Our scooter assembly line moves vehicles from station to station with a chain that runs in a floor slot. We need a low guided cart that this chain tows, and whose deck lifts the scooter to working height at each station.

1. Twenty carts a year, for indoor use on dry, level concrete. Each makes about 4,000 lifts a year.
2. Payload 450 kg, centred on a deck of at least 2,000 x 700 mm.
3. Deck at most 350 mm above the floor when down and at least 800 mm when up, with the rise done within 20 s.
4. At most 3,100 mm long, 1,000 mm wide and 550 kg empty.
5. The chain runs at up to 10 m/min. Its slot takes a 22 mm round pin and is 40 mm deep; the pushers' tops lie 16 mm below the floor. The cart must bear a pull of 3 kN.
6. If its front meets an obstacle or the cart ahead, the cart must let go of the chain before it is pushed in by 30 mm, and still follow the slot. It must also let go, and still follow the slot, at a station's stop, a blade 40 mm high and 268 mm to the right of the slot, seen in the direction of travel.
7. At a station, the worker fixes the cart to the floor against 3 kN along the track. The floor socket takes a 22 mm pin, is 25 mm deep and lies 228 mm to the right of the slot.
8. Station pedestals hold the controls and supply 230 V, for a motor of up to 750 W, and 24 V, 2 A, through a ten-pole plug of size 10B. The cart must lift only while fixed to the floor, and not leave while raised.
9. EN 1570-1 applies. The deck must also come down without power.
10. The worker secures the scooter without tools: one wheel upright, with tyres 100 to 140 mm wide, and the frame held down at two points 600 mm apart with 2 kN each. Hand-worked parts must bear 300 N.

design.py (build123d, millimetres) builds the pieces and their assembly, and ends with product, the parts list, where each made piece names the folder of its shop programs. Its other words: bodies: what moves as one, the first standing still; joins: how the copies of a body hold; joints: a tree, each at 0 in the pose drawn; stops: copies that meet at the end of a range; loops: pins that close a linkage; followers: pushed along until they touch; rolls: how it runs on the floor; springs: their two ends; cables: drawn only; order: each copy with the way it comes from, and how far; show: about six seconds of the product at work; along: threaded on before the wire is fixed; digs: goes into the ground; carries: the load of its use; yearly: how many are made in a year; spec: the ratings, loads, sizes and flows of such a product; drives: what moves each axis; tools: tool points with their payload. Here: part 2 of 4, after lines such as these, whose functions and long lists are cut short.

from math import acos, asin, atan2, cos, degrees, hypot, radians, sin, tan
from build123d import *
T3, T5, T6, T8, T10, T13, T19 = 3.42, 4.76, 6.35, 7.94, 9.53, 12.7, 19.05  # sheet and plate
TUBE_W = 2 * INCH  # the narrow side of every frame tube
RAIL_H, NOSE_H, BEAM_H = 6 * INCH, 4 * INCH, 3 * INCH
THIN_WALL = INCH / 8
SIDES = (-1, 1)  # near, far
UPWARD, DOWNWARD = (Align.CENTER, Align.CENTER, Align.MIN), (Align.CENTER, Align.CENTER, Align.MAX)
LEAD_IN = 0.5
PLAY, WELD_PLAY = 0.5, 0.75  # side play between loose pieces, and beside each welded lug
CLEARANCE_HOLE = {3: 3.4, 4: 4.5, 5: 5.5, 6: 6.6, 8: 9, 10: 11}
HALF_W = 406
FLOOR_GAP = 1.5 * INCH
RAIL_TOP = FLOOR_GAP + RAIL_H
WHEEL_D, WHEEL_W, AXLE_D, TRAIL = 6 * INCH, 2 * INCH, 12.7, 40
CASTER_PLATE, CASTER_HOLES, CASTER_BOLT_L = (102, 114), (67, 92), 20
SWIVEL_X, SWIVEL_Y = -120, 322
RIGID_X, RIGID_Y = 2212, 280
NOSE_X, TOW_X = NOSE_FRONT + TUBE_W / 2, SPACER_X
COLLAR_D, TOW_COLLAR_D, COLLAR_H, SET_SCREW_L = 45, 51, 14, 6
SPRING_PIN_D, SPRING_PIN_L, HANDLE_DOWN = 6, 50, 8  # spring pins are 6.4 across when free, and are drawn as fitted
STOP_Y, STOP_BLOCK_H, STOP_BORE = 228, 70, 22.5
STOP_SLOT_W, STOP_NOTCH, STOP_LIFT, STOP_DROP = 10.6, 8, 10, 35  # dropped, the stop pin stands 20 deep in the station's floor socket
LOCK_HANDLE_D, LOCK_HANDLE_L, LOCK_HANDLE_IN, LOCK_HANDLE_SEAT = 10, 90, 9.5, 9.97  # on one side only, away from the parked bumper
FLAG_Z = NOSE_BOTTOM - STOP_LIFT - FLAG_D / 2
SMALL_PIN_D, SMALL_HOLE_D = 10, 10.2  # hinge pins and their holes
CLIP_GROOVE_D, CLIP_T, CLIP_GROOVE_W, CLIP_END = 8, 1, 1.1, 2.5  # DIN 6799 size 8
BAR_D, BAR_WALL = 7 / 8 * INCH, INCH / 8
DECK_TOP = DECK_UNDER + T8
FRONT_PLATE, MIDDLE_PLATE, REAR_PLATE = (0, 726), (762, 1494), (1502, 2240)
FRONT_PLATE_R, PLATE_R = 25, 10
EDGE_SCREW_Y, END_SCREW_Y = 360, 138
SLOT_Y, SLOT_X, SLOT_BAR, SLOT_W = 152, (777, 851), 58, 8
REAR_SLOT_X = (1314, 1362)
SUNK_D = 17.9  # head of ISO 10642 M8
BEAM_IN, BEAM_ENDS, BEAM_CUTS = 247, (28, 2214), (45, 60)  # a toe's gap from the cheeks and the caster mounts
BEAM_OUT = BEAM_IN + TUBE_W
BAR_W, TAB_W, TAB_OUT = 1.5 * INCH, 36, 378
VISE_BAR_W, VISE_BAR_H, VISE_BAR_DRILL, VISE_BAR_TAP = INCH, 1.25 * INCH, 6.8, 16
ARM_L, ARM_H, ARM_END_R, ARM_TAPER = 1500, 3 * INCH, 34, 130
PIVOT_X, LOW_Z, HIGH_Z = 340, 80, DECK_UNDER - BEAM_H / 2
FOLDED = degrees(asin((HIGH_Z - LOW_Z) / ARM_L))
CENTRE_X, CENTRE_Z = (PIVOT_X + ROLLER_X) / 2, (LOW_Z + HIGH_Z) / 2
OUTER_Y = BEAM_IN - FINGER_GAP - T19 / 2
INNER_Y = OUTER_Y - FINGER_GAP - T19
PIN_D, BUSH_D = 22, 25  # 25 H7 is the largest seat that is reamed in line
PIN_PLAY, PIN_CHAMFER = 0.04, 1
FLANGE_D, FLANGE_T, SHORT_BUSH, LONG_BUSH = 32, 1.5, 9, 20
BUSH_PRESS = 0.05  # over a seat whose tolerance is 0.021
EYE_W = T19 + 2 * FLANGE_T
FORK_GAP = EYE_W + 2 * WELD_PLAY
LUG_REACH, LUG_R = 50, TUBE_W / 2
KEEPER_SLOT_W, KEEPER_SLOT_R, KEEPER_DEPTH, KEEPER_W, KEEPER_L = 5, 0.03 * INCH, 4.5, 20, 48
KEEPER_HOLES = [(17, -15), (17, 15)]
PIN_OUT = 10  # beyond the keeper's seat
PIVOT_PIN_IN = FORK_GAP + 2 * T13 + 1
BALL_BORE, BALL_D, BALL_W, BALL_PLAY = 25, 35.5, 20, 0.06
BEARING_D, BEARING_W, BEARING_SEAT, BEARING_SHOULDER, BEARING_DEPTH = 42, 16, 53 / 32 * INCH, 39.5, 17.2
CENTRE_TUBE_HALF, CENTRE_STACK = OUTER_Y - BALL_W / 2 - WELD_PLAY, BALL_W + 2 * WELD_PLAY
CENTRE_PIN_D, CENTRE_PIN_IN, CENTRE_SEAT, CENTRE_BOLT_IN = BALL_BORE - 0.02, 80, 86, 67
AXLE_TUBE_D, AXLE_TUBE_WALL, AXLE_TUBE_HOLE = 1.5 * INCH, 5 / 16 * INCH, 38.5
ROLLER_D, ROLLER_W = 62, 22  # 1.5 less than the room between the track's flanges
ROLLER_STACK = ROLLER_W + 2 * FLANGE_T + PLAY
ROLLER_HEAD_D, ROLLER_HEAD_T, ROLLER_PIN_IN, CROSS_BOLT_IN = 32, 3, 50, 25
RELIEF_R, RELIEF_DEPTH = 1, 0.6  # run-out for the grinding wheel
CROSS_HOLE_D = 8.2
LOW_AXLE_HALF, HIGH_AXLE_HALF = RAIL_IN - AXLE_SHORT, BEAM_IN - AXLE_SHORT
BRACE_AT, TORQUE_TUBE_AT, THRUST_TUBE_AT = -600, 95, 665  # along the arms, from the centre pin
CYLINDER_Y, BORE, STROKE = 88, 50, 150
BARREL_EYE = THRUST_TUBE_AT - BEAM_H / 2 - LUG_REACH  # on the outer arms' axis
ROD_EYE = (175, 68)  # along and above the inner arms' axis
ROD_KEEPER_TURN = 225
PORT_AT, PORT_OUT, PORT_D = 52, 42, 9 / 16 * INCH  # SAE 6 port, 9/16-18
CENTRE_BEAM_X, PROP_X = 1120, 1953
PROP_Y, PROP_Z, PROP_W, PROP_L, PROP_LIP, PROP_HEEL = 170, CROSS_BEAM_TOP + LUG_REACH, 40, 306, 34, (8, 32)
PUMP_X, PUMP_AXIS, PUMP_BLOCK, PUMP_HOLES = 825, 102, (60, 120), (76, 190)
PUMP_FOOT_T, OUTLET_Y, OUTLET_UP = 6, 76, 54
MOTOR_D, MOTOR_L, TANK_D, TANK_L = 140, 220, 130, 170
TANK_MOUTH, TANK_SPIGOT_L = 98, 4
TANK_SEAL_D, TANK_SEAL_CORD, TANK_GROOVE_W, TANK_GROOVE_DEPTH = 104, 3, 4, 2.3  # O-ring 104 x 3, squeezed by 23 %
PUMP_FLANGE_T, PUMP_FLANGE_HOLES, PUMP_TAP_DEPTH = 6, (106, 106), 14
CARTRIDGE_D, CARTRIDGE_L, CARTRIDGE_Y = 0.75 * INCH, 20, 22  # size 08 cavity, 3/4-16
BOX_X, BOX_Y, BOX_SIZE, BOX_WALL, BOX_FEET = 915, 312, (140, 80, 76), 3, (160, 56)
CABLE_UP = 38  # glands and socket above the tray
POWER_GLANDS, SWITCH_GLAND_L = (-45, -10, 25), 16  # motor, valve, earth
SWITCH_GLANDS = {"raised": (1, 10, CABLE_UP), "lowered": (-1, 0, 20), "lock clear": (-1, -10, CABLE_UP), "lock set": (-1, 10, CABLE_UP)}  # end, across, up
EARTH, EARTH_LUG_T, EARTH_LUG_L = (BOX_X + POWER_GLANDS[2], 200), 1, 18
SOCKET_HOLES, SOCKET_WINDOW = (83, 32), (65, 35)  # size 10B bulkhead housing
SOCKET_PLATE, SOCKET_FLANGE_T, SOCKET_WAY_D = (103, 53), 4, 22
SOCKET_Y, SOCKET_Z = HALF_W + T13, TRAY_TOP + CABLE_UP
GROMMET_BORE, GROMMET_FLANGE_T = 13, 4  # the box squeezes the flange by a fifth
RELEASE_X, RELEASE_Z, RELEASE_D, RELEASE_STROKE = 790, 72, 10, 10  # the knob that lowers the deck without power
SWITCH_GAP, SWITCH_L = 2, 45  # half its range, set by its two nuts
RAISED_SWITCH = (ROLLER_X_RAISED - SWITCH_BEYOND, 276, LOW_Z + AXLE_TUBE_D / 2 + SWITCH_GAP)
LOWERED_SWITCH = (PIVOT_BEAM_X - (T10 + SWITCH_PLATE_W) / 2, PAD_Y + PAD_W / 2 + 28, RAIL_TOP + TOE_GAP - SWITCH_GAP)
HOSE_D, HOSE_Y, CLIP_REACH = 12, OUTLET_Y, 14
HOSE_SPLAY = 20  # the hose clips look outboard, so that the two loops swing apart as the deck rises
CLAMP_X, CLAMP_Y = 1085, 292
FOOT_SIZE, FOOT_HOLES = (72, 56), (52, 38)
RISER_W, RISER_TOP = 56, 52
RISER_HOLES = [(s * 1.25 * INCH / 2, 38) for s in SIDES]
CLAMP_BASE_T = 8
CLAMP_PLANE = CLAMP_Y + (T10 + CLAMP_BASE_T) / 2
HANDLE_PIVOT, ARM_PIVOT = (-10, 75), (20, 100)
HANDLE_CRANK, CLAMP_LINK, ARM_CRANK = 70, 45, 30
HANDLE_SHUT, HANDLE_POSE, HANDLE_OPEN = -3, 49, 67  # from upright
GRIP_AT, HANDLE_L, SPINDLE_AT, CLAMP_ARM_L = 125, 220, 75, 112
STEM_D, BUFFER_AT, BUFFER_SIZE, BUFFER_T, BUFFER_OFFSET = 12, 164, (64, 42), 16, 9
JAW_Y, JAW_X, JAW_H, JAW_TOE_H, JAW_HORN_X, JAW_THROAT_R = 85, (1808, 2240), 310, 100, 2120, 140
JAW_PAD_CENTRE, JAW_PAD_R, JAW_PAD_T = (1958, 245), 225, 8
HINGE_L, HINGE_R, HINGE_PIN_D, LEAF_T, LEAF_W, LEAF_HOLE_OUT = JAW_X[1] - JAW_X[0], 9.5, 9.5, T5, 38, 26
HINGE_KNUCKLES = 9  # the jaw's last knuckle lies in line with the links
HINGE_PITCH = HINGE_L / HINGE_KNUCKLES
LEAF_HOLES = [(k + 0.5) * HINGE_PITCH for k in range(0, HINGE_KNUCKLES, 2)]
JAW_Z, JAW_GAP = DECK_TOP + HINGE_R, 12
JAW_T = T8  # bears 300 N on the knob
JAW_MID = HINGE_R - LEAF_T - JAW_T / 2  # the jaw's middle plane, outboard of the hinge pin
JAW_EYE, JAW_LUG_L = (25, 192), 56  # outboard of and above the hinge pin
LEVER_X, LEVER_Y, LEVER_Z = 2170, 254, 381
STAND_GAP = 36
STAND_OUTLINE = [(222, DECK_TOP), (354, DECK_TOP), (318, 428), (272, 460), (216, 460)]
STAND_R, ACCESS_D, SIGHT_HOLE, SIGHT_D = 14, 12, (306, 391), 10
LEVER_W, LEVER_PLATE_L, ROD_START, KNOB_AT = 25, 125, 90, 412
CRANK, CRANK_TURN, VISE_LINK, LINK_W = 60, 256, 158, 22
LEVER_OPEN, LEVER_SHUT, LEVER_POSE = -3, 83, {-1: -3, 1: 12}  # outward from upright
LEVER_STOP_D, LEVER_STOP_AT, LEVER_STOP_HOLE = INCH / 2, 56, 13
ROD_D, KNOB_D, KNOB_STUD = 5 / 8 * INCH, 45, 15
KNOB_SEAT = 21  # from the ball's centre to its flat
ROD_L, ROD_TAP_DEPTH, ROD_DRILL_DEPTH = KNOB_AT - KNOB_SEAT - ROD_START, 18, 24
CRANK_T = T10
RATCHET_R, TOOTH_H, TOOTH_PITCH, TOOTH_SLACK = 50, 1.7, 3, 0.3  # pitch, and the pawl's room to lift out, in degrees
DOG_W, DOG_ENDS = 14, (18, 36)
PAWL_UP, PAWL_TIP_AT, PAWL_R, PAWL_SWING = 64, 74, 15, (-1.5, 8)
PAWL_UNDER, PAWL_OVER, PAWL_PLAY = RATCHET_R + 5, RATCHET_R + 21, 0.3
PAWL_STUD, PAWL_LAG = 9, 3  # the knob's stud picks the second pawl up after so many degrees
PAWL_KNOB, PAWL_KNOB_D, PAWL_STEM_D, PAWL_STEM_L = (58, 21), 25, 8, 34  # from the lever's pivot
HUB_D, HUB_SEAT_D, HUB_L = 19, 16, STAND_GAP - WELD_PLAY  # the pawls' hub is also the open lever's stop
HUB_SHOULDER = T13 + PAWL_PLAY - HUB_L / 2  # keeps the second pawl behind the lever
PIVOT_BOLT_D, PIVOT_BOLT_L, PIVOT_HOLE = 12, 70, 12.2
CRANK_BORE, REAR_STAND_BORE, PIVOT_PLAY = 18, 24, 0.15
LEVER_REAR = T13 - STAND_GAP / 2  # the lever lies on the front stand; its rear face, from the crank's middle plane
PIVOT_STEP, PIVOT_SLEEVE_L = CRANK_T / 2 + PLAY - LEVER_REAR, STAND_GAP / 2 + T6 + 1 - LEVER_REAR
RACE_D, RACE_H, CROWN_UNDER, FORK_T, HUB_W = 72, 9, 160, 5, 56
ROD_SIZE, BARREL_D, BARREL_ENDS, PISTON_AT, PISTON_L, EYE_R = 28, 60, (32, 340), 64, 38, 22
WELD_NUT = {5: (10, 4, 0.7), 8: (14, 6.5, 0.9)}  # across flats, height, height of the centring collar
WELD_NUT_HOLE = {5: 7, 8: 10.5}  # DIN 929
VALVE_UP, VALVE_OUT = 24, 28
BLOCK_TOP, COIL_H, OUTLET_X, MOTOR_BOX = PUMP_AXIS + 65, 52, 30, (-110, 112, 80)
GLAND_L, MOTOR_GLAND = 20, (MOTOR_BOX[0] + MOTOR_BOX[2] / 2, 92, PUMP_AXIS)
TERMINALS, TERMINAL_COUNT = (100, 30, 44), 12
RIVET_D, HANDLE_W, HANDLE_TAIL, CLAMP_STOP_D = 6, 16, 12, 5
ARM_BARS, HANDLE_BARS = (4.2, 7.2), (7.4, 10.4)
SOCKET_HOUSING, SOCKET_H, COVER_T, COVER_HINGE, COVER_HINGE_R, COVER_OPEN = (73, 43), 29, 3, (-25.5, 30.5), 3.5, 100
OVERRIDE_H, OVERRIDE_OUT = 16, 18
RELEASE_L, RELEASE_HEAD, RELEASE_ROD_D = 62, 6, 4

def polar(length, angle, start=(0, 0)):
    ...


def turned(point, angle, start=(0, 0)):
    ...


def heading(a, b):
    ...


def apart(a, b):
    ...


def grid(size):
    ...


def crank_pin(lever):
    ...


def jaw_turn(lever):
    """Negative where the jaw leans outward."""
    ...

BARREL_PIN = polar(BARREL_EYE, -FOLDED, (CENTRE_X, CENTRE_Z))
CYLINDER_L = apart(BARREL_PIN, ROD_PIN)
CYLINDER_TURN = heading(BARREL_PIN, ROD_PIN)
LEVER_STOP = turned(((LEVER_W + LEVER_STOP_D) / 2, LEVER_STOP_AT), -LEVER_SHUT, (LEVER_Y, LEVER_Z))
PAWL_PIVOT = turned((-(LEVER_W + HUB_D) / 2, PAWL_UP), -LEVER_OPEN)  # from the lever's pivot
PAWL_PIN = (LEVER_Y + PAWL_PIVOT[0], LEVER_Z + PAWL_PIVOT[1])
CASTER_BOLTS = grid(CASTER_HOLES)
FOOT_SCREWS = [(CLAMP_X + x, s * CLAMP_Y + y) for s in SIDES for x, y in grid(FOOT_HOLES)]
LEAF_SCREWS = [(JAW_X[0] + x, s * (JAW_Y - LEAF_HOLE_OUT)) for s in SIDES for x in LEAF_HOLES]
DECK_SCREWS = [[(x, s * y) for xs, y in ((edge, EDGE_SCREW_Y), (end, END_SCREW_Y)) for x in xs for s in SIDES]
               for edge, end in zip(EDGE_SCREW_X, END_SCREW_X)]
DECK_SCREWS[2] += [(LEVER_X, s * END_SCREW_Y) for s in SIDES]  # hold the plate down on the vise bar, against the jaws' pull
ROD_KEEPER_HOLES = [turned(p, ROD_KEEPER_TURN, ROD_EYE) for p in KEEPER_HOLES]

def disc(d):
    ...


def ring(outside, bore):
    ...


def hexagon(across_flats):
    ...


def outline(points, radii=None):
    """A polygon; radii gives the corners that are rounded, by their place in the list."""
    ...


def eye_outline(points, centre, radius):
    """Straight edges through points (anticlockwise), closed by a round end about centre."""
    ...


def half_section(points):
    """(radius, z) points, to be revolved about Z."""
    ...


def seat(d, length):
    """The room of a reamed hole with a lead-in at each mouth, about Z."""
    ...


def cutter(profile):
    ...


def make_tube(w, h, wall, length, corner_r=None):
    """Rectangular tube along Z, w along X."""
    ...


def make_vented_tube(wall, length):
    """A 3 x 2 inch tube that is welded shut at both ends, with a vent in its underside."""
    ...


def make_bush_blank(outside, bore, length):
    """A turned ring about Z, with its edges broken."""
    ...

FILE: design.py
def make_rod_lug():
    """Wraps the top and back of the torque tube, and sets the rod's eye above the arms' axis."""
    front, back, top = TORQUE_TUBE_AT - BEAM_H / 2 + 2 * T6, TORQUE_TUBE_AT + BEAM_H / 2, TUBE_W / 2
    points = [(front, top + 8), (front, top), (back, top), (back, T6 - top), (back + 10, T6 - top)]
    with BuildPart() as lug:
        with BuildSketch() as shape:
            add(eye_outline(points, ROD_EYE, LUG_R))
            fillet(shape.vertices().sort_by_distance((back, top, 0))[0], 2 * T6)
        extrude(amount=T13 / 2, both=True)
        with Locations(ROD_EYE):
            add(cutter(seat(PIN_D, T13)), mode=Mode.SUBTRACT)
        with Locations(*ROD_KEEPER_HOLES):
            Hole(6 / 2)
    return lug.part


def make_pivot_pin():
    """Ground pin with a slot for its keeper; Z = 0 on the keeper's seat."""
    with BuildPart() as pin:
        with Locations((0, 0, -PIVOT_PIN_IN)):
            Cylinder((PIN_D - PIN_PLAY) / 2, PIVOT_PIN_IN + PIN_OUT, align=UPWARD)
        chamfer(pin.edges().filter_by(GeomType.CIRCLE), PIN_CHAMFER)
        with BuildSketch(Plane.XZ):
            with Locations((PIN_D / 2 - KEEPER_DEPTH, 0)):
                RectangleRounded(PIN_D, KEEPER_SLOT_W, KEEPER_SLOT_R, align=Align.MIN)
        extrude(amount=PIN_D / 2, both=True, mode=Mode.SUBTRACT)
    return pin.part


def make_keeper():
    with BuildPart() as keeper:
        with BuildSketch():
            with Locations((PIN_D / 2 - KEEPER_DEPTH + KEEPER_SLOT_R + KEEPER_W / 2, 0)):
                RectangleRounded(KEEPER_W, KEEPER_L, 3)
            with Locations(*KEEPER_HOLES):
                Circle(CLEARANCE_HOLE[6] / 2, mode=Mode.SUBTRACT)
        extrude(amount=T5)
    return keeper.part


def make_roller():
    return make_bush_blank(ROLLER_D, BUSH_D, ROLLER_W)


def make_headed_pin(d, inside, stack, bolt_in):
    """Z = 0 at the end of the tube in which a cross bolt holds it."""
    r, head, top = d / 2, ROLLER_HEAD_D / 2, stack + ROLLER_HEAD_T
    relief = r - RELIEF_DEPTH + RELIEF_R
    with BuildPart() as pin:
        with BuildSketch(Plane.XZ):
            add(outline([(0, -inside), (r - PIN_CHAMFER, -inside), (r, PIN_CHAMFER - inside), (r, stack - RELIEF_R),
                         (relief, stack - RELIEF_R), (relief, stack), (head, stack), (head, top - LEAD_IN), (head - LEAD_IN, top), (0, top)]))
            with Locations((relief, stack - RELIEF_R)):
                Circle(RELIEF_R, mode=Mode.SUBTRACT)
        revolve(axis=Axis.Z)
        with Locations(Plane((0, 0, -bolt_in), z_dir=(1, 0, 0))):
            Hole(CROSS_HOLE_D / 2)
    return pin.part


def make_roller_pin():
    return make_headed_pin(PIN_D - PIN_PLAY, ROLLER_PIN_IN, ROLLER_STACK, CROSS_BOLT_IN)


def make_centre_pin():
    return make_headed_pin(CENTRE_PIN_D, CENTRE_PIN_IN, CENTRE_STACK, CENTRE_BOLT_IN)


def make_service_prop():
    """Stowed it lies on its heel; swung over, its end stands behind the low axle and its lip lies on it."""
    w, (heel_from, heel_to), tip = PROP_W / 2, PROP_HEEL, PROP_L + PROP_LIP
    lip = AXLE_TUBE_D / 2
    with BuildPart() as prop:
        extrude(eye_outline([(heel_from, -LUG_REACH), (heel_to, -LUG_REACH), (heel_to + 30, -w), (PROP_L - 40, -w), (PROP_L - 10, -lip - 12),
                             (tip, -lip - 12), (tip, -lip), (PROP_L, -lip), (PROP_L, w)], (0, 0), w), T19 / 2, both=True)
        add(cutter(seat(BUSH_D, T19)), mode=Mode.SUBTRACT)
    return prop.part


# ================================================================ deck
def make_deck_beam():
    """Square tube; both ends are cut back underneath, over the caster mounts."""
    half, h = (BEAM_ENDS[1] - BEAM_ENDS[0]) / 2, TUBE_W / 2
    front, rear = [TUBE_W * tan(radians(cut)) for cut in BEAM_CUTS]
    with BuildPart() as beam:
        add(make_tube(TUBE_W, TUBE_W, THIN_WALL, 2 * half))
        extrude(Plane.ZY * outline([(front - half, -h), (half - rear, -h), (half, h), (-half, h)]), TUBE_W, both=True, mode=Mode.INTERSECT)
    return beam.part


def make_deck_tube():
    return make_vented_tube(T5, 2 * BEAM_IN)


def make_deck_bar():
    with BuildPart() as bar:
        Box(BAR_W, 2 * BEAM_IN, T10)
        with Locations(*[(0, s * END_SCREW_Y) for s in SIDES]):
            Hole(8 / 2)
    return bar.part


def make_vise_bar():
    # on edge under the lever stands, where the jaws' hinges pull the plate up
    with BuildPart() as bar:
        Box(VISE_BAR_W, 2 * BEAM_IN, VISE_BAR_H)
        with Locations(*[(0, s * END_SCREW_Y, VISE_BAR_H / 2) for s in SIDES]):
            Hole(VISE_BAR_DRILL / 2)
            Hole(8 / 2, VISE_BAR_TAP)
    return bar.part


def make_deck_tab():
    root = BEAM_OUT - EDGE_SCREW_Y
    with BuildPart() as tab:
        extrude(eye_outline([(-TAB_W / 2, root), (TAB_W / 2, root)], (0, 0), TAB_OUT - EDGE_SCREW_Y), T10 / 2, both=True)
        Hole(8 / 2)
    return tab.part


def make_deck_plate(ends, radius, screws):
    """Z = 0 on its top face."""
    with BuildPart() as plate:
        with BuildSketch():
            with Locations((sum(ends) / 2, 0)):
                RectangleRounded(ends[1] - ends[0], 2 * HALF_W, radius)
        extrude(amount=-T8)
        with Locations(*screws):
            CounterSinkHole(CLEARANCE_HOLE[8] / 2, SUNK_D / 2, counter_sink_angle=90)
    return plate.part


def make_front_plate():
    return make_deck_plate(FRONT_PLATE, FRONT_PLATE_R, DECK_SCREWS[0])


def make_middle_plate():
    with BuildPart() as plate:
        add(make_deck_plate(MIDDLE_PLATE, PLATE_R, DECK_SCREWS[1]))
        with BuildSketch():
            for ends in (SLOT_X, REAR_SLOT_X):
                with Locations(*[(sum(ends) / 2, s * SLOT_Y) for s in SIDES]):
                    SlotCenterToCenter(ends[1] - ends[0], SLOT_W)
            with Locations(*[(SLOT_X[1], s * SLOT_Y) for s in SIDES]):
                SlotOverall(SLOT_BAR, SLOT_W, rotation=90)
        extrude(amount=-T8, mode=Mode.SUBTRACT)
        with Locations(*FOOT_SCREWS):
            Hole(8 / 2)
    return plate.part


def make_rear_plate():
    with BuildPart() as plate:
        add(make_deck_plate(REAR_PLATE, PLATE_R, DECK_SCREWS[2]))
        with Locations(*LEAF_SCREWS):
            Hole(8 / 2)
    return plate.part


# ================================================================ clamp risers and wheel vise
def make_clamp_foot():
    with BuildPart() as foot:
        with BuildSketch():
            RectangleRounded(*FOOT_SIZE, 8)
            with Locations(*grid(FOOT_HOLES)):
                Circle(CLEARANCE_HOLE[8] / 2, mode=Mode.SUBTRACT)
        extrude(amount=T6)
    return foot.part


def make_clamp_riser():
    w = RISER_W / 2
    with BuildPart() as riser:
        extrude(outline([(-w, T6), (w, T6), (w, RISER_TOP), (-w, RISER_TOP)], {2: 4, 3: 4}), T10 / 2, both=True)
        with Locations(*RISER_HOLES):
            Hole(8 / 2)
    return riser.part


def make_clamp_buffer():
    """Rubber block on the handle's stem that keeps it off the vehicle's paint."""
    with BuildPart() as buffer:
        with BuildSketch():
            with Locations((0, BUFFER_OFFSET)):
                RectangleRounded(*BUFFER_SIZE, 6)
            Circle((STEM_D + 0.2) / 2, mode=Mode.SUBTRACT)
        extrude(amount=BUFFER_T / 2, both=True)
    return buffer.part


def jaw_outline():
    """X along the cart, Y up from the hinge pin; the throat clears the rim and the brake disc."""
    toe, heel = JAW_X
    return outline([(toe, JAW_GAP), (heel, JAW_GAP), (heel, JAW_H), (JAW_HORN_X, JAW_H), (JAW_HORN_X, JAW_TOE_H), (toe, JAW_TOE_H)],
                   {2: 15, 3: 15, 4: JAW_THROAT_R, 5: 10})


def make_jaw():
    with BuildPart() as jaw:
        extrude(jaw_outline(), JAW_T / 2, both=True)
        with Locations(*[(JAW_X[0] + x, LEAF_HOLE_OUT) for x in LEAF_HOLES]):
            Hole(8 / 2)
    return jaw.part


def make_jaw_pad():
    """The crescent that presses on the tyre's wall."""
    with BuildPart() as pad:
        with BuildSketch():
            add(jaw_outline())
            with Locations(JAW_PAD_CENTRE):
                Circle(JAW_PAD_R, mode=Mode.INTERSECT)
        extrude(amount=JAW_PAD_T / 2, both=True)
    return pad.part


def make_jaw_lug():
    root = JAW_MID + JAW_T / 2
    with BuildPart() as lug:
        extrude(eye_outline([(root, JAW_EYE[1] + JAW_LUG_L / 2), (root, JAW_EYE[1] - JAW_LUG_L / 2)], JAW_EYE, LINK_W / 2 + 1), CRANK_T / 2, both=True)
        with Locations(JAW_EYE):
            Hole(SMALL_HOLE_D / 2)
    return lug.part


def make_stand_plate(pivot_hole):
    """X outboard from the cart's centreline, Y above the floor."""
    with BuildPart() as stand:
        with BuildSketch():
            add(outline(STAND_OUTLINE, {2: 2 * STAND_R, 3: 3 * STAND_R, 4: STAND_R}))
            for place, d in ((LEVER_STOP, LEVER_STOP_HOLE), (crank_pin(LEVER_OPEN), ACCESS_D)):
                with Locations(place):
                    Circle(d / 2, mode=Mode.SUBTRACT)
        extrude(amount=T6 / 2, both=True)
        for place, d in (((LEVER_Y, LEVER_Z), pivot_hole), (PAWL_PIN, SMALL_HOLE_D)):
            with Locations(place):
                Hole(d / 2)
    return stand.part


def make_stand():
    with BuildPart() as stand:
        add(make_stand_plate(PIVOT_HOLE))
        with Locations(SIGHT_HOLE):
            Hole(SIGHT_D / 2)
    return stand.part


def make_rear_stand():
    # with a slot, and a rim round it, for the stem of the pawl's knob
    reach, angle = apart(PAWL_PIVOT, PAWL_KNOB), heading(PAWL_PIVOT, PAWL_KNOB)
    ends = [polar(reach, angle + swing, PAWL_PIN) for swing in PAWL_SWING]
    with BuildPart() as stand:
        add(make_stand_plate(REAR_STAND_BORE))
        for width, mode in ((PAWL_STEM_D + 1 + 2 * T6, Mode.ADD), (PAWL_STEM_D + 1, Mode.SUBTRACT)):
            with BuildSketch():
                SlotArc(RadiusArc(*ends, -reach), width)
            extrude(amount=T6 / 2, both=True, mode=mode)
    return stand.part


def make_lever_stop():
    with BuildPart() as stop:
        Cylinder(LEVER_STOP_D / 2, STAND_GAP + 2 * T6)
    return stop.part


def make_lever():
    """About its pivot; the rod goes into the slot at +Y."""
    w = LEVER_W / 2
    with BuildPart() as lever:
        with BuildSketch():
            add(eye_outline([(w, LEVER_PLATE_L), (-w, LEVER_PLATE_L)], (0, 0), w))
            with Locations((0, ROD_START)):
                Rectangle(ROD_D + 0.2, LEVER_PLATE_L, align=(Align.CENTER, Align.MIN), mode=Mode.SUBTRACT)
        extrude(amount=T13 / 2, both=True)
        Hole(PIVOT_HOLE / 2)
    return lever.part


def tooth(lever):
    """Root and tip of the ramp on which the pawl lies at that angle of the lever."""
    root = PAWL_TIP_AT + lever - TOOTH_SLACK
    return polar(RATCHET_R - TOOTH_H, root), polar(RATCHET_R, root + TOOTH_PITCH)


def make_crank():
    # about the lever's pivot: ratchet teeth above, the links' eye below
    eye = polar(CRANK, CRANK_TURN)
    teeth = [corner for lever in range(LEVER_OPEN, LEVER_SHUT + TOOTH_PITCH, TOOTH_PITCH) for corner in tooth(lever)]
    shoulder = [(22, -8), polar(RATCHET_R, 25), polar(RATCHET_R, 52), tooth(LEVER_OPEN - TOOTH_PITCH)[1]]
    with BuildPart() as crank:
        extrude(eye_outline(shoulder + teeth, eye, LINK_W / 2 + 1), CRANK_T / 2, both=True)
        Hole(CRANK_BORE / 2)
        with Locations(eye):
            Hole(SMALL_HOLE_D / 2)
    return crank.part


def make_crank_dog():
    # the block on the crank's front face that the lever's edge pushes
    w, (low, high) = LEVER_W / 2, DOG_ENDS
    with BuildPart() as dog:
        extrude(outline([(w, low), (w + DOG_W, low), (w + DOG_W, high), (w, high)]), T10 / 2, both=True)
    return dog.part


def pawl_outline(ahead, tail):
    """About the lever's pivot, its tip so many degrees up the ramp; the tail arches over the teeth, and its weight and the load both draw it in."""
    root, crest = tooth(0)
    ramp = heading(root, crest)
    tip = polar(apart(root, crest) * (TOOTH_SLACK + ahead) / TOOTH_PITCH, ramp, root)
    points = [polar(11, ramp - 1.5, tip), tip, polar(PAWL_UNDER, PAWL_TIP_AT + ahead), polar(PAWL_UNDER, 56), *tail,
              polar(PAWL_OVER + 1, 42), polar(PAWL_OVER + 5, 75)]
    with BuildSketch() as shape:
        add(eye_outline(points, PAWL_PIVOT, PAWL_R))
        for corner in tail[-2:]:
            fillet(shape.vertices().sort_by_distance((*corner, 0))[0], 3)
        with Locations(PAWL_PIVOT):
            Circle((HUB_SEAT_D + PAWL_PLAY) / 2, mode=Mode.SUBTRACT)
    return shape.sketch


def make_pawl():
    # welded on its hub, and tapped for the knob
    end = heading((0, 0), PAWL_KNOB) - 9
    with BuildPart() as pawl:
        extrude(pawl_outline(0, [polar(PAWL_UNDER - 1, 33), polar(PAWL_UNDER - 2, end), polar(PAWL_OVER, end)]), T5 / 2, both=True)
        with Locations(PAWL_KNOB):
            Hole(6 / 2)
    return pawl.part


def make_second_pawl():
    # turns on the first one's hub, and its tail lies over the knob's stud, so that one knob lifts both
    reach, angle = apart(PAWL_PIVOT, PAWL_KNOB), heading(PAWL_PIVOT, PAWL_KNOB) + PAWL_LAG
    tail = [turned((reach + along, 6 / 2 + up), angle, PAWL_PIVOT) for along, up in ((-15, 0), (6, 0), (6, 8))]
    with BuildPart() as pawl:
        extrude(pawl_outline(TOOTH_PITCH / 2, tail), T5 / 2, both=True)
    return pawl.part


def make_pawl_hub():
    bore, small, large, end, c = SMALL_HOLE_D / 2, HUB_SEAT_D / 2, HUB_D / 2, HUB_L / 2, LEAD_IN
    with BuildPart() as hub:
        revolve(half_section([(bore + c, -end), (large - c, -end), (large, c - end), (large, HUB_SHOULDER), (small, HUB_SHOULDER), (small, end - c),
                              (small - c, end), (bore + c, end), (bore, end - c), (bore, c - end)]), Axis.Z)
    return hub.part


def make_pivot_sleeve():
    # carries the crank, slides in the rear stand and presses the lever on the front one; Z = 0 on the lever
    bore, small, large, c = PIVOT_HOLE / 2, (CRANK_BORE - PIVOT_PLAY) / 2, (REAR_STAND_BORE - PIVOT_PLAY) / 2, LEAD_IN
    step, end = PIVOT_STEP, PIVOT_SLEEVE_L
    with BuildPart() as sleeve:
        revolve(half_section([(bore, 0), (small - c, 0), (small, c), (small, step), (large - c, step), (large, step + c),
                              (large, end - c), (large - c, end), (bore, end)]), Axis.Z)
    return sleeve.part


def make_lever_rod():
    """Z = 0 at the knob's end."""
    with BuildPart() as rod:
        Cylinder(ROD_D / 2, ROD_L, align=(Align.CENTER, Align.CENTER, Align.MAX))
        Hole(10 / 2, ROD_TAP_DEPTH)
        revolve(half_section([(0, 0), (0, -ROD_DRILL_DEPTH - 2.55), (8.5 / 2, -ROD_DRILL_DEPTH), (8.5 / 2, 0)]), Axis.Z, mode=Mode.SUBTRACT)
    return rod.part


def make_vise_link():
    with BuildPart() as link:
        with BuildSketch():
            with Locations((VISE_LINK / 2, 0)):
                SlotCenterToCenter(VISE_LINK, LINK_W)
        extrude(amount=T5 / 2, both=True)
        with Locations((0, 0), (VISE_LINK, 0)):
            Hole(SMALL_HOLE_D / 2)
    return link.part


# ================================================================ standard parts
KEY = {3: 2.5, 4: 3, 5: 4, 6: 5, 8: 6, 12: 10}


def make_cap_screw(d, length):
    head = {3: 5.5, 4: 7, 5: 8.5, 6: 10, 8: 13, 12: 18}[d]
    with BuildPart() as screw:
        Cylinder(head / 2, d, align=UPWARD)
        Cylinder(d / 2, length, align=DOWNWARD)
        extrude(Plane.XY.offset(d) * hexagon(KEY[d]), -d / 2, mode=Mode.SUBTRACT)
    return screw.part


def make_button_screw(length):
    with BuildPart() as screw:
        revolve(half_section([(0, -length), (4, -length), (4, 0), (7, 0), (7, 0.66), (6.35, 1.76), (2.8, 4.4), (0, 4.4)]), Axis.Z)
        extrude(Plane.XY.offset(4.4) * hexagon(5), -2.6, mode=Mode.SUBTRACT)
    return screw.part


def make_sunk_screw(length):
    with BuildPart() as screw:
        revolve(half_section([(0, -length), (4, -length), (4, 4 - SUNK_D / 2), (SUNK_D / 2, 0), (0, 0)]), Axis.Z)
        extrude(hexagon(5), -3, mode=Mode.SUBTRACT)
    return screw.part


def make_cross_bolt():
    with BuildPart() as bolt:
        extrude(hexagon(13), 5.3)
        Cylinder(8 / 2, 50, align=DOWNWARD)
    return bolt.part


def make_caster_bolt():
    with BuildPart() as bolt:
        extrude(hexagon(15), 8.6)
        Cylinder(21 / 2, 1.5, align=UPWARD)
        Cylinder(10 / 2, CASTER_BOLT_L, align=DOWNWARD)
    return bolt.part


def make_bar_plug():
    """Z = 0 under its head; its thin ribs are larger than the bore, and fold back in it."""
    bore = BAR_D - 2 * BAR_WALL
    with BuildPart() as plug:
        Cylinder(BAR_D / 2, 1.5, align=UPWARD)
        fillet(plug.edges().sort_by(Axis.Z)[-1], 1)
        extrude(ring(bore - 3, bore - 6), -12)
        with BuildSketch(*[Plane.XY.offset(-depth) for depth in (4, 8, 12)]):
            add(ring(bore + 0.7, bore - 4))
        extrude(amount=1)
    return plug.part


def make_weld_nut(d):
    """As welded, with its projections melted down; the collar centres it in the sheet."""
    across_flats, height, collar = WELD_NUT[d]
    with BuildPart() as nut:
        extrude(hexagon(across_flats), -height)
        extrude(disc(WELD_NUT_HOLE[d] - 0.1), collar)
        Hole(d / 2)
    return nut.part


def make_earth_lug():
    """Z = 0 on its seat, the barrel toward +Y."""
    with BuildPart() as lug:
        extrude(eye_outline([(2.5, EARTH_LUG_L), (-2.5, EARTH_LUG_L)], (0, 0), 5), EARTH_LUG_T)
        Hole(5.3 / 2)
        extrude(Plane((0, EARTH_LUG_L, 3), z_dir=(0, -1, 0)) * disc(5.5), 9)
    return lug.part


def make_set_screw():
    with BuildPart() as screw:
        Cylinder(3, SET_SCREW_L, align=DOWNWARD)
        extrude(hexagon(3), -2.5, mode=Mode.SUBTRACT)
    return screw.part


def make_lock_nut(d):
    across_flats, body, height = {8: (13, 6.8, 9.2), 12: (18, 10.8, 14.4)}[d]
    with BuildPart() as nut:
        extrude(hexagon(across_flats), body)
        Cylinder((across_flats - 1) / 2, height, align=UPWARD)
        Hole(d / 2)
    return nut.part


def make_thin_nut(d):
    with BuildPart() as nut:
        extrude(hexagon({10: 16, 12: 18}[d]), d / 2)
        Hole(d / 2)
    return nut.part


def make_e_clip():
    with BuildPart() as clip:
        with BuildSketch():
            add(ring(16, CLIP_GROOVE_D))
            Rectangle(16, 6.5, align=(Align.MIN, Align.CENTER), mode=Mode.SUBTRACT)
        extrude(amount=CLIP_T)
    return clip.part


def make_washer(bore, outside, thickness):
    with BuildPart() as washer:
        extrude(ring(outside, bore), thickness)
    return washer.part


def make_tank_seal():
    with BuildPart() as seal:
        Torus((TANK_SEAL_D + TANK_SEAL_CORD) / 2, TANK_SEAL_CORD / 2)
    return seal.part


def make_spring_pin():
    with BuildPart() as pin:
        extrude(ring(SPRING_PIN_D, 3.6), SPRING_PIN_L / 2, both=True)
    return pin.part


def make_lock_handle():
    with BuildPart() as pin:
        Cylinder(LOCK_HANDLE_D / 2, LOCK_HANDLE_L, align=UPWARD)
        chamfer(pin.edges().filter_by(GeomType.CIRCLE), PIN_CHAMFER)
    return pin.part


def make_bush(length):
    """Z = 0 under the flange."""
    with BuildPart() as bush:
        extrude(ring(FLANGE_D, PIN_D), FLANGE_T)
        extrude(ring(BUSH_D + BUSH_PRESS, PIN_D), -length)
    return bush.part


def make_eye_bush():
    with BuildPart() as bush:
        extrude(ring(BUSH_D + BUSH_PRESS, PIN_D), LONG_BUSH / 2, both=True)
    return bush.part


def make_centre_race():
    with BuildPart() as race:
        Cylinder(BEARING_D / 2, BEARING_W)
        chamfer(race.edges().filter_by(GeomType.CIRCLE), LEAD_IN)
        Sphere((BALL_D + BALL_PLAY) / 2, mode=Mode.SUBTRACT)
    return race.part


def make_centre_ball():
    with BuildPart() as ball:
        Sphere(BALL_D / 2)
        extrude(ring(BEARING_D, BALL_BORE), BALL_W / 2, both=True, mode=Mode.INTERSECT)
    return ball.part


def make_p_clip(d, screw):
    """Z = 0 on its seat, the screw at the origin, the loop along X."""
    with BuildPart() as clip:
        with BuildSketch(Plane.YZ):
            with Locations((CLIP_REACH, d / 2 + 1)):
                add(ring(d + 2, d))
            with Locations((-6, 0)):
                Rectangle(CLIP_REACH + 6, 1, align=(Align.MIN, Align.MIN))
        extrude(amount=6, both=True)
        Hole(CLEARANCE_HOLE[screw] / 2)
    return clip.part


# ================================================================ bought units
def make_caster_plate():
    """Z = 0 on the floor."""
    with BuildPart() as plate:
        with BuildSketch(Plane.XY.offset(RAIL_TOP)):
            RectangleRounded(*CASTER_PLATE, 8)
            with Locations(*CASTER_BOLTS):
                Circle(CLEARANCE_HOLE[10] / 2, mode=Mode.SUBTRACT)
        extrude(amount=-T6)
    return plate.part


def make_swivel_plate():
    with BuildPart() as plate:
        add(make_caster_plate())
        top = RAIL_TOP - T6
        revolve(half_section([(0, CROWN_UNDER - 4), (18, CROWN_UNDER - 4), (18, CROWN_UNDER - 0.1), (10, CROWN_UNDER - 0.1), (10, top - RACE_H),
                              (RACE_D / 2, top - RACE_H), (RACE_D / 2, top), (0, top)]), Axis.Z)
    return plate.part

def make_fork(trail, top):
    """Crown, legs and axle bolt."""
    axle, out = (trail, WHEEL_D / 2), HUB_W / 2 + 0.2 + FORK_T
    with BuildPart() as fork:
        extrude(Plane.XZ * eye_outline([(34, top), (-34, top), (-34, CROWN_UNDER - 8)] if trail else [(34, top), (-34, top)], axle, 17), out, both=True)
        with Locations((0, 0, CROWN_UNDER)):
            Box(200, 2 * (out - FORK_T), 200, align=DOWNWARD, mode=Mode.SUBTRACT)
        with Locations(Plane((axle[0], 0, axle[1]), z_dir=(0, 1, 0))):
            Cylinder(AXLE_D / 2, 2 * out)
        for s in SIDES:
            extrude(Plane((axle[0], s * out, axle[1]), z_dir=(0, s, 0)) * hexagon(19), 2)
    return fork.part


def make_swivel_fork():
    top = RAIL_TOP - T6 - RACE_H
    with BuildPart() as fork:
        add(make_fork(TRAIL, CROWN_UNDER + 6))
        with Locations((0, 0, top)):
            Cylinder(RACE_D / 2, top - CROWN_UNDER, align=DOWNWARD)
            Hole(10.05)
    return fork.part


def make_rigid_fork():
    with BuildPart() as fork:
        add(make_caster_plate())
        add(make_fork(0, RAIL_TOP - T6))
    return fork.part


def make_wheel():
    """Polyurethane tread on an iron centre, with its two sealed bearings in the hub."""
    r, w, hub, bore = WHEEL_D / 2, WHEEL_W / 2, HUB_W / 2, AXLE_D / 2 + 0.05
    half = [(bore, hub), (24, hub), (26, 6), (56, 6), (58, w), (r - 3, w), (r, w - 3)]
    with BuildPart() as wheel:
        revolve(half_section([(x, -z) for x, z in half] + half[::-1]), Axis.Z)
    return wheel.part


def make_barrel():
    """Along +X from its eye; the port looks toward +Z."""
    with BuildPart() as barrel:
        extrude(eye_outline([(BARREL_ENDS[0], -EYE_R), (BARREL_ENDS[0], EYE_R)], (0, 0), EYE_R), EYE_W / 2, both=True)
        Hole(BUSH_D / 2)
        extrude(Plane.YZ.offset(BARREL_ENDS[0]) * disc(BARREL_D), BARREL_ENDS[1] - BARREL_ENDS[0])
        with Locations((PORT_AT, 0)):
            Cylinder(12, PORT_OUT, align=UPWARD)
        extrude(Plane.YZ.offset(PORT_AT - 8) * disc(BORE), PISTON_AT + PISTON_L + STROKE - PORT_AT + 8, mode=Mode.SUBTRACT)
        extrude(Plane.YZ.offset(PISTON_AT) * disc(ROD_SIZE + 0.1), BARREL_ENDS[1], mode=Mode.SUBTRACT)
        with Locations((PORT_AT, 0)):
            Cylinder(PORT_D / 2, PORT_OUT, align=UPWARD, mode=Mode.SUBTRACT)
    return barrel.part


def make_piston_rod():
    neck = CYLINDER_L - 50
    with BuildPart() as rod:
        extrude(Plane.YZ.offset(PISTON_AT) * disc(BORE - 0.1), PISTON_L)
        extrude(Plane.YZ.offset(PISTON_AT) * disc(ROD_SIZE), neck - PISTON_AT)
        extrude(eye_outline([(neck, ROD_SIZE / 2), (neck, -ROD_SIZE / 2)], (CYLINDER_L, 0), EYE_R), EYE_W / 2, both=True)
        with Locations((CYLINDER_L, 0)):
            Hole(BUSH_D / 2)
    return rod.part


def make_burst_valve():
    """Screws in along -Z; its swivel elbow takes the hose along +X."""
    with BuildPart() as valve:
        Cylinder(PORT_D / 2, 10, align=DOWNWARD)
        extrude(hexagon(22), 14)
        Cylinder(10, VALVE_UP + 10, align=UPWARD)
        extrude(Plane((0, 0, VALVE_UP), z_dir=(1, 0, 0)) * disc(16), VALVE_OUT)
        with Locations((0, 0, VALVE_UP)):
            Cylinder(3, VALVE_UP + 10, align=DOWNWARD, mode=Mode.SUBTRACT)
        extrude(Plane((0, 0, VALVE_UP), z_dir=(1, 0, 0)) * disc(6), VALVE_OUT, mode=Mode.SUBTRACT)
    return valve.part


def make_pump_block():
    """Foot, gear pump, check and relief valves, two outlets, and the tank's spigot and seal groove; Z = 0 on the tray."""
    with BuildPart() as block:
        with BuildSketch():
            RectangleRounded(PUMP_HOLES[0] + 22, PUMP_HOLES[1] + 22, 6)
            with Locations(*grid(PUMP_HOLES)):
                Circle(CLEARANCE_HOLE[8] / 2, mode=Mode.SUBTRACT)
        extrude(amount=PUMP_FOOT_T)
        Box(*PUMP_BLOCK, BLOCK_TOP, align=UPWARD)
        with Locations((PUMP_BLOCK[0] / 2, 0, PUMP_AXIS)):
            Box(70, 60, 70, align=(Align.MIN, Align.CENTER, Align.CENTER))
        extrude(pump_face(1) * disc(TANK_MOUTH - 0.2), TANK_SPIGOT_L)
        extrude(pump_face(1) * ring(TANK_SEAL_D + 2 * TANK_GROOVE_W, TANK_SEAL_D), -TANK_GROOVE_DEPTH, mode=Mode.SUBTRACT)
        extrude(Plane((0, -28, BLOCK_TOP)) * hexagon(24), 30)
        for s in SIDES:
            extrude(Plane((0, 0, OUTLET_UP), z_dir=(0, s, 0)) * hexagon(19), OUTLET_Y + 10)
            extrude(Plane((0, s * OUTLET_Y, OUTLET_UP), z_dir=(1, 0, 0)) * disc(16), OUTLET_X)
            with Locations(pump_face(s)), Locations(*grid(PUMP_FLANGE_HOLES)):
                Cylinder(6 / 2, PUMP_TAP_DEPTH, align=DOWNWARD, mode=Mode.SUBTRACT)
        with Locations((0, CARTRIDGE_Y, BLOCK_TOP)):
            Cylinder(CARTRIDGE_D / 2, CARTRIDGE_L + 5, align=DOWNWARD, mode=Mode.SUBTRACT)
    return block.part


def pump_face(s):
    """The block's face for the motor (-1) or the tank (1)."""
    return Plane((s * PUMP_BLOCK[0] / 2, 0, PUMP_AXIS), x_dir=(0, 1, 0), z_dir=(s, 0, 0))


def pump_flange():
    with BuildSketch() as flange:
        RectangleRounded(PUMP_BLOCK[1], PUMP_BLOCK[1], 7)
        with Locations(*grid(PUMP_FLANGE_HOLES)):
            Circle(CLEARANCE_HOLE[6] / 2, mode=Mode.SUBTRACT)
    return flange.sketch


def make_pump_motor():
    with BuildPart() as motor:
        face = pump_face(-1)
        extrude(face * pump_flange(), PUMP_FLANGE_T)
        extrude(face * disc(MOTOR_D - 24), MOTOR_L)
        with BuildSketch(face.offset(20)):
            with PolarLocations(MOTOR_D / 2 - 7, 24, start_angle=7.5):
                Rectangle(14, 3)
        extrude(amount=130)
        extrude(face.offset(MOTOR_L - 62) * disc(MOTOR_D), 62)
        with Locations((MOTOR_BOX[0], 0, PUMP_AXIS)):
            Box(MOTOR_BOX[2], MOTOR_BOX[1], 70, align=(Align.CENTER, Align.MIN, Align.CENTER))
        gland = Plane(MOTOR_GLAND, z_dir=(1, 0, 0))
        extrude(gland * hexagon(19), GLAND_L)
        extrude(gland * disc(9), GLAND_L, mode=Mode.SUBTRACT)
    return motor.part


def make_oil_tank():
    """Its flange is the seal's land, and its mouth sits on the block's spigot."""
    with BuildPart() as tank:
        face = pump_face(1)
        extrude(face * disc(TANK_D), TANK_L)
        fillet(tank.edges().sort_by(Axis.X)[-1], 15)
        extrude(face * pump_flange(), PUMP_FLANGE_T)
        with Locations((PUMP_BLOCK[0] / 2 + TANK_L - 45, 0, PUMP_AXIS)):
            Cylinder(16, TANK_D / 2 + 25, align=UPWARD)
        extrude(face.offset(PUMP_FLANGE_T) * disc(TANK_D - 4), TANK_L - 10 - PUMP_FLANGE_T, mode=Mode.SUBTRACT)
        extrude(face * disc(TANK_MOUTH), PUMP_FLANGE_T, mode=Mode.SUBTRACT)
    return tank.part


def make_lowering_valve():
    """The head above the coil takes the pull cable that opens it by hand."""
    with BuildPart() as valve:
        with Locations((0, CARTRIDGE_Y, BLOCK_TOP)):
            Cylinder(18, COIL_H, align=UPWARD)
            Cylinder(9, COIL_H + OVERRIDE_H, align=UPWARD)
            Cylinder(CARTRIDGE_D / 2, CARTRIDGE_L, align=DOWNWARD)
        with Locations((0, CARTRIDGE_Y, BLOCK_TOP + COIL_H / 2)):
            Box(28, 48, 28, align=(Align.CENTER, Align.MIN, Align.CENTER))
        extrude(Plane((0, CARTRIDGE_Y, BLOCK_TOP + COIL_H + OVERRIDE_H / 2), z_dir=(0, 1, 0)) * disc(8), OVERRIDE_OUT)
    return valve.part


def make_release_sleeve():
    """The pull cable's bulkhead fitting; Z = 0 on the rail."""
    with BuildPart() as sleeve:
        extrude(hexagon(16), RELEASE_HEAD)
        Cylinder(RELEASE_D / 2, RELEASE_L, align=DOWNWARD)
        Cylinder(RELEASE_ROD_D / 2 + 1, RELEASE_STROKE + 3, align=DOWNWARD, mode=Mode.SUBTRACT)
        Cylinder(RELEASE_ROD_D / 2 + 0.05, RELEASE_HEAD, align=UPWARD, mode=Mode.SUBTRACT)
    return sleeve.part


def make_release_knob():
    with BuildPart() as knob:
        with Locations((0, 0, RELEASE_HEAD + 10)):
            Cylinder(14, 12, align=UPWARD)
            fillet(knob.edges().filter_by(GeomType.CIRCLE), 4)
            Cylinder(6, 10, align=DOWNWARD)
        with Locations((0, 0, -RELEASE_STROKE)):
            Cylinder(RELEASE_ROD_D / 2, RELEASE_STROKE + RELEASE_HEAD, align=UPWARD)
            Cylinder(RELEASE_ROD_D / 2 + 0.9, 2.5, align=DOWNWARD)
    return knob.part


def make_terminal_box():
    """Z = 0 on the tray; glands toward the pump and at both ends, an opening toward the rail."""
    length, width, height = BOX_SIZE
    glands = [(Plane((x, -width / 2, CABLE_UP), z_dir=(0, -1, 0)), 19, GLAND_L, d) for x, d in zip(POWER_GLANDS, (9, 7, 5))]
    glands += [(Plane((s * length / 2, y, z), z_dir=(s, 0, 0)), 15, SWITCH_GLAND_L, 5) for s, y, z in SWITCH_GLANDS.values()]
    with BuildPart() as box:
        with BuildSketch():
            RectangleRounded(BOX_FEET[0] + 14, width - 8, 4)
            with Locations(*grid(BOX_FEET)):
                Circle(CLEARANCE_HOLE[5] / 2, mode=Mode.SUBTRACT)
        extrude(amount=BOX_WALL)
        with BuildSketch():
            RectangleRounded(length, width, 6)
        extrude(amount=height - BOX_WALL)
        with BuildSketch(Plane.XY.offset(BOX_WALL)):
            RectangleRounded(length - 2 * BOX_WALL, width - 2 * BOX_WALL, 3)
        extrude(amount=height, mode=Mode.SUBTRACT)
        for face, size, reach, bore in glands:
            extrude(face * hexagon(size), reach)
            extrude(face.offset(-BOX_WALL) * disc(bore), reach + BOX_WALL, mode=Mode.SUBTRACT)
        extrude(Plane((0, width / 2, CABLE_UP), z_dir=(0, -1, 0)) * disc(GROMMET_BORE), BOX_WALL, mode=Mode.SUBTRACT)
    return box.part


def make_grommet():
    """Lines a cable's way through a frame tube; at the terminal box its flange is the seal. Z = 0 on the tube."""
    with BuildPart() as grommet:
        extrude(ring(SOCKET_WAY_D + 8, GROMMET_BORE), GROMMET_FLANGE_T)
        extrude(ring(SOCKET_WAY_D, GROMMET_BORE), -TUBE_W)
    return grommet.part


def make_box_lid():
    with BuildPart() as lid:
        with BuildSketch(Plane.XY.offset(BOX_SIZE[2])):
            RectangleRounded(*BOX_SIZE[:2], 6)
        extrude(amount=-BOX_WALL)
    return lid.part


def make_terminals():
    """Terminal blocks on a rail; one of them holds the motor's fuse."""
    with BuildPart() as strip:
        with Locations((-8, 0, BOX_WALL)):
            Box(TERMINALS[0], TERMINALS[1], TERMINALS[2] - 8, align=UPWARD)
            with GridLocations(TERMINALS[0] / TERMINAL_COUNT, 0, TERMINAL_COUNT, 1):
                Box(TERMINALS[0] / TERMINAL_COUNT - 1, TERMINALS[1], TERMINALS[2], align=UPWARD)
    return strip.part


def make_socket():
    """Z = 0 on its plate."""
    with BuildPart() as socket:
        with BuildSketch():
            RectangleRounded(93, 43, 5)
            with Locations(*grid(SOCKET_HOLES)):
                Circle(CLEARANCE_HOLE[4] / 2, mode=Mode.SUBTRACT)
        extrude(amount=SOCKET_FLANGE_T)
        with BuildSketch():
            RectangleRounded(*SOCKET_HOUSING, 5)
        extrude(amount=SOCKET_H)
        edge = -SOCKET_HOUSING[1] / 2
        extrude(Plane.YZ * eye_outline([(edge, SOCKET_H - 12), (edge, SOCKET_H - 2)], COVER_HINGE, COVER_HINGE_R), 10, both=True)
        with Locations(Plane.YZ), Locations(COVER_HINGE):
            Hole(1.55)
        with BuildSketch(Plane.XY.offset(SOCKET_H)):
            RectangleRounded(*SOCKET_WINDOW, 3)
        extrude(amount=-16, mode=Mode.SUBTRACT)
        with Locations((0, 0, 13)):
            with GridLocations(10, 14, 5, 2):
                Cylinder(1.25, 12, align=UPWARD)
    return socket.part


def make_socket_cover():
    """Sprung shut over the contacts; its hinge is at the top."""
    with BuildPart() as cover:
        with BuildSketch(Plane.XY.offset(SOCKET_H)):
            RectangleRounded(*SOCKET_HOUSING, 5)
            with Locations((0, SOCKET_HOUSING[1] / 2)):
                RectangleRounded(24, 20, 4)
            with GridLocations(28.5, 0, 2, 1), Locations((0, COVER_HINGE[0])):
                Rectangle(8, 10, align=(Align.CENTER, Align.MIN))
        extrude(amount=COVER_T)
        with Locations(Plane.YZ), Locations(COVER_HINGE):
            Cylinder(1.5, 36)
            with Locations((0, 0, -14.25), (0, 0, 14.25)):
                Cylinder(COVER_HINGE_R, 8)
    return cover.part


def make_limit_switch():
    """Z = 0 on its sensing face."""
    with BuildPart() as switch:
        Cylinder(6, SWITCH_L - 5, align=UPWARD)
        Cylinder(4, SWITCH_L, align=UPWARD)
    return switch.part


def make_clamp_base():
    """X along the cart, Y above the deck."""
    w, out = RISER_W / 2, (HANDLE_W + CLAMP_STOP_D) / 2
    stops = [turned((-HANDLE_TAIL, -out), 90 - HANDLE_SHUT, HANDLE_PIVOT), turned((-HANDLE_TAIL, out), 90 - HANDLE_OPEN, HANDLE_PIVOT)]
    with BuildPart() as base:
        with BuildSketch():
            add(eye_outline([(-8, 85), (-29, 85), (-29, 72), (-w, 52), (-w, 24), (w, 24), (w, 56)], ARM_PIVOT, 9))
            with Locations(*RISER_HOLES):
                Circle(CLEARANCE_HOLE[8] / 2, mode=Mode.SUBTRACT)
        extrude(amount=CLAMP_BASE_T / 2, both=True)
        with Locations(HANDLE_PIVOT):
            Cylinder(RIVET_D / 2, 2 * HANDLE_BARS[1])
        with Locations(ARM_PIVOT):
            Cylinder(RIVET_D / 2, 2 * ARM_BARS[1])
        with Locations(*stops):
            Cylinder(CLAMP_STOP_D / 2, 2 * HANDLE_BARS[1])
    return base.part


def make_clamp_arm():
    """U-bar along +X from its pivot, with the spindle that presses toward +Y."""
    with BuildPart() as arm:
        extrude(eye_outline([(CLAMP_ARM_L, -9), (CLAMP_ARM_L, 9)], (0, 0), 9), ARM_BARS[1], both=True)
        Box(2 * (CLAMP_ARM_L - 3), 30, 2 * ARM_BARS[0], mode=Mode.SUBTRACT)
        with Locations((0, 0), (ARM_CRANK, 0)):
            Hole(RIVET_D / 2 + 0.05)
        extrude(Plane((SPINDLE_AT, -38, 0), z_dir=(0, 1, 0)) * disc(8), 62)
        for s in SIDES:
            extrude(Plane((SPINDLE_AT, s * 9, 0), z_dir=(0, s, 0)) * disc(18), 2)
            extrude(Plane((SPINDLE_AT, s * 11, 0), z_dir=(0, s, 0)) * hexagon(13), 6)
    return arm.part


def make_clamp_tip():
    with BuildPart() as tip:
        with Locations(Plane((SPINDLE_AT, 24, 0), z_dir=(0, 1, 0))):
            Cone(10, 8, 14, align=UPWARD)
    return tip.part


def make_clamp_link():
    with BuildPart() as link:
        with BuildSketch():
            with Locations((CLAMP_LINK / 2, 0)):
                SlotCenterToCenter(CLAMP_LINK, 14)
        extrude(amount=CLAMP_BASE_T / 2, both=True)
        Cylinder(RIVET_D / 2, 2 * ARM_BARS[1])
        with Locations((CLAMP_LINK, 0)):
            Cylinder(RIVET_D / 2, 2 * HANDLE_BARS[1])
    return link.part


def make_clamp_handle():
    """Along +X from its pivot: two bars, then a round stem through the grip."""
    w, yoke = HANDLE_W / 2, GRIP_AT - 14
    with BuildPart() as handle:
        extrude(outline([(-HANDLE_TAIL - 3, -w), (yoke, -w), (yoke, w), (-HANDLE_TAIL - 3, w)], {0: 2, 3: 2}), HANDLE_BARS[1], both=True)
        Box(2 * (yoke - 12), 30, 2 * HANDLE_BARS[0], mode=Mode.SUBTRACT)
        with Locations((0, 0), (HANDLE_CRANK, 0)):
            Hole(RIVET_D / 2 + 0.05)
        extrude(Plane.YZ.offset(yoke) * disc(STEM_D), HANDLE_L - yoke)
    return handle.part


def make_clamp_grip():
    with BuildPart() as grip:
        with Locations((GRIP_AT, 0)):
            Cylinder(14, 72)
        fillet(grip.edges().filter_by(GeomType.CIRCLE), 6)
        with Locations(Plane.YZ.offset(GRIP_AT)):
            Hole(STEM_D / 2)
    return grip.part


def make_hinge_leaf(knuckles):
    """Along +X from its end, the pin on the X axis; the leaf lies toward +Y, under the pin."""
    with BuildPart() as leaf:
        with Locations((0, HINGE_R + PLAY, -HINGE_R)):
            Box(HINGE_L, LEAF_W - HINGE_R - PLAY, LEAF_T, align=Align.MIN)
        for k in knuckles:
            extrude(Plane.YZ.offset(k * HINGE_PITCH + 0.1) * disc(2 * HINGE_R), HINGE_PITCH - 0.2)
            with Locations((k * HINGE_PITCH + 0.1, 0, -HINGE_R)):
                Box(HINGE_PITCH - 0.2, LEAF_W, LEAF_T, align=Align.MIN)
        with Locations(*[(x, LEAF_HOLE_OUT) for x in LEAF_HOLES]):
            Hole(CLEARANCE_HOLE[8] / 2)
    return leaf.part


def make_deck_leaf():
    with BuildPart() as leaf:
        add(make_hinge_leaf(range(0, HINGE_KNUCKLES, 2)))
        extrude(Plane.YZ.offset(0.1) * disc(HINGE_PIN_D), HINGE_L - 0.2)
    return leaf.part


def make_jaw_leaf():
    with BuildPart() as leaf:
        add(make_hinge_leaf(range(1, HINGE_KNUCKLES, 2)))
        extrude(Plane.YZ * disc(HINGE_PIN_D + 0.1), HINGE_L, mode=Mode.SUBTRACT)
    return leaf.part


def make_pawl_knob():
    """Z = 0 on the pawl."""
    with BuildPart() as knob:
        with Locations((0, 0, PAWL_STEM_L + PAWL_KNOB_D / 2 - 1)):
            Sphere(PAWL_KNOB_D / 2)
        Cylinder(PAWL_STEM_D / 2, PAWL_STEM_L + 2, align=UPWARD)
        Cylinder(6 / 2, PAWL_STUD, align=DOWNWARD)
    return knob.part


def make_knob():
    """Z = 0 on its flat."""
    with BuildPart() as knob:
        with Locations((0, 0, KNOB_SEAT)):
            Sphere(KNOB_D / 2)
        split(bisect_by=Plane.XY)
        Cylinder(5, KNOB_STUD, align=DOWNWARD)
    return knob.part


# ================================================================ places
def side(x, y, z, turn=0):
    """A piece that stands in a plane along the cart: X to the rear, Y up, turned about Z."""
    return Pos(x, y, z) * Rot(90, 0, 0) * Rot(0, 0, turn)


def across(x, y, z, turn=0, s=1):
    """A piece that stands in a plane across the cart: X outboard on side s, Y up."""
    return Plane((x, s * y, z), x_dir=(0, s, 0), z_dir=(s, 0, 0)).location * Rot(0, 0, turn)


def aim(x, y, z, way):
    return Plane((x, y, z), z_dir=way).location


def on(frame, along, up, y, turn=0):
    return frame * Pos(along, up, -y) * Rot(0, 0, turn)


def facing(s):
    """Turns a piece over so that its Z looks toward side s."""
    return Rot(180 if s > 0 else 0, 0, 0)


def flat(x, y, z, s):
    """A lying plate as made on the far side, turned over on the near side."""
    return Pos(x, s * y, z) * Rot(180 if s < 0 else 0, 0, 0)


def forks(frame, along, up, y, turn):
    """The middles of a near and a far fork, each with Z toward the centreline."""
    return [on(frame, along, up, s * y, turn) * facing(-s) for s in SIDES]


def both_faces(place, thickness):
    return [place * Rot(turn, 0, 0) * Pos(0, 0, thickness / 2) for turn in (0, 180)]


WORLD = side(0, 0, 0)
INNER, OUTER = side(CENTRE_X, 0, CENTRE_Z, FOLDED), side(CENTRE_X, 0, CENTRE_Z, -FOLDED)
BASE_FORKS = forks(WORLD, PIVOT_X, LOW_Z, INNER_Y, 180)
PROP_FORKS = forks(WORLD, PROP_X, PROP_Z, PROP_Y, -90)
DECK_FORKS = forks(WORLD, PIVOT_X, HIGH_Z, OUTER_Y, 180)
BARREL_FORKS = forks(OUTER, BARREL_EYE, 0, CYLINDER_Y, 0)
ROD_FORKS = forks(INNER, *ROD_EYE, CYLINDER_Y, ROD_KEEPER_TURN)
PIN_SEATS = [fork * Pos(0, 0, FORK_GAP / 2 + T13) for fork in BASE_FORKS + PROP_FORKS + DECK_FORKS + BARREL_FORKS + ROD_FORKS]
OUTER_ARMS = [on(OUTER, 0, 0, s * OUTER_Y) * facing(s) for s in SIDES]
AXLE_ENDS = [on(frame, ARM_L / 2, 0, s * half) * facing(s) for frame, half in ((OUTER, LOW_AXLE_HALF), (INNER, HIGH_AXLE_HALF)) for s in SIDES]
ROLLERS = [end * Pos(0, 0, ROLLER_STACK / 2) for end in AXLE_ENDS]
CENTRE_TUBE = INNER * Rot(0, 0, -90)  # its cross bolts stand upright, near the neutral axis of its bending
CENTRE_ENDS = [on(CENTRE_TUBE, 0, 0, s * CENTRE_TUBE_HALF) * facing(s) for s in SIDES]
CROSS_BOLTS = [end * Pos(0, 0, -depth) for ends, depth in ((AXLE_ENDS, CROSS_BOLT_IN), (CENTRE_ENDS, CENTRE_BOLT_IN)) for end in ends]
CYLINDERS = forks(WORLD, *BARREL_PIN, CYLINDER_Y, CYLINDER_TURN)
HOSE_TURN = 30  # the elbows look this far below the barrels' axes
VALVES = [place * Pos(PORT_AT, 0, PORT_OUT) * Rot(0, 0, s * HOSE_TURN) for place, s in zip(CYLINDERS, SIDES)]
HOSE_CLIPS = [Pos(CENTRE_BEAM_X, s * (HOSE_Y + CLIP_REACH), FLOOR_GAP + TUBE_W) * Rot(0, 0, 90 + s * (90 + HOSE_SPLAY)) for s in SIDES]
SWIVELS = [Pos(SWIVEL_X, s * SWIVEL_Y, 0) for s in SIDES]
RIGIDS = [Pos(RIGID_X, s * RIGID_Y, 0) for s in SIDES]
CLAMPS = [side(CLAMP_X, s * CLAMP_PLANE, DECK_TOP) for s in SIDES]
CRANKS = [across(LEVER_X, LEVER_Y, LEVER_Z, -LEVER_POSE[s], s) for s in SIDES]
LEVERS = [Pos(LEVER_REAR - T13 / 2, 0, 0) * place for place in CRANKS]
PIVOTS = [aim(LEVER_X, s * LEVER_Y, LEVER_Z, (1, 0, 0)) for s in SIDES]
JAW_ENDS = [across(LEVER_X, JAW_Y, JAW_Z, jaw_turn(LEVER_POSE[s]), s) for s in SIDES]
JAWS = [Pos(0, s * JAW_Y, JAW_Z) * Rot(90 + s * jaw_turn(LEVER_POSE[s]), 0, 0) for s in SIDES]  # Z looks toward the near side
SWITCHES = [Pos(*RAISED_SWITCH), Pos(*LOWERED_SWITCH) * Rot(180, 0, 0)]  # Z runs back from the sensing face
LOCK_WAYS = [aim(NOSE_X, STOP_Y, FLAG_Z, (0, -1, 0)), aim(NOSE_X, STOP_Y, FLAG_Z - STOP_DROP, (1, 0, 0))]  # the flag, with the lock clear and set
SOCKET = side(BOX_X, SOCKET_Y, SOCKET_Z) * facing(1)
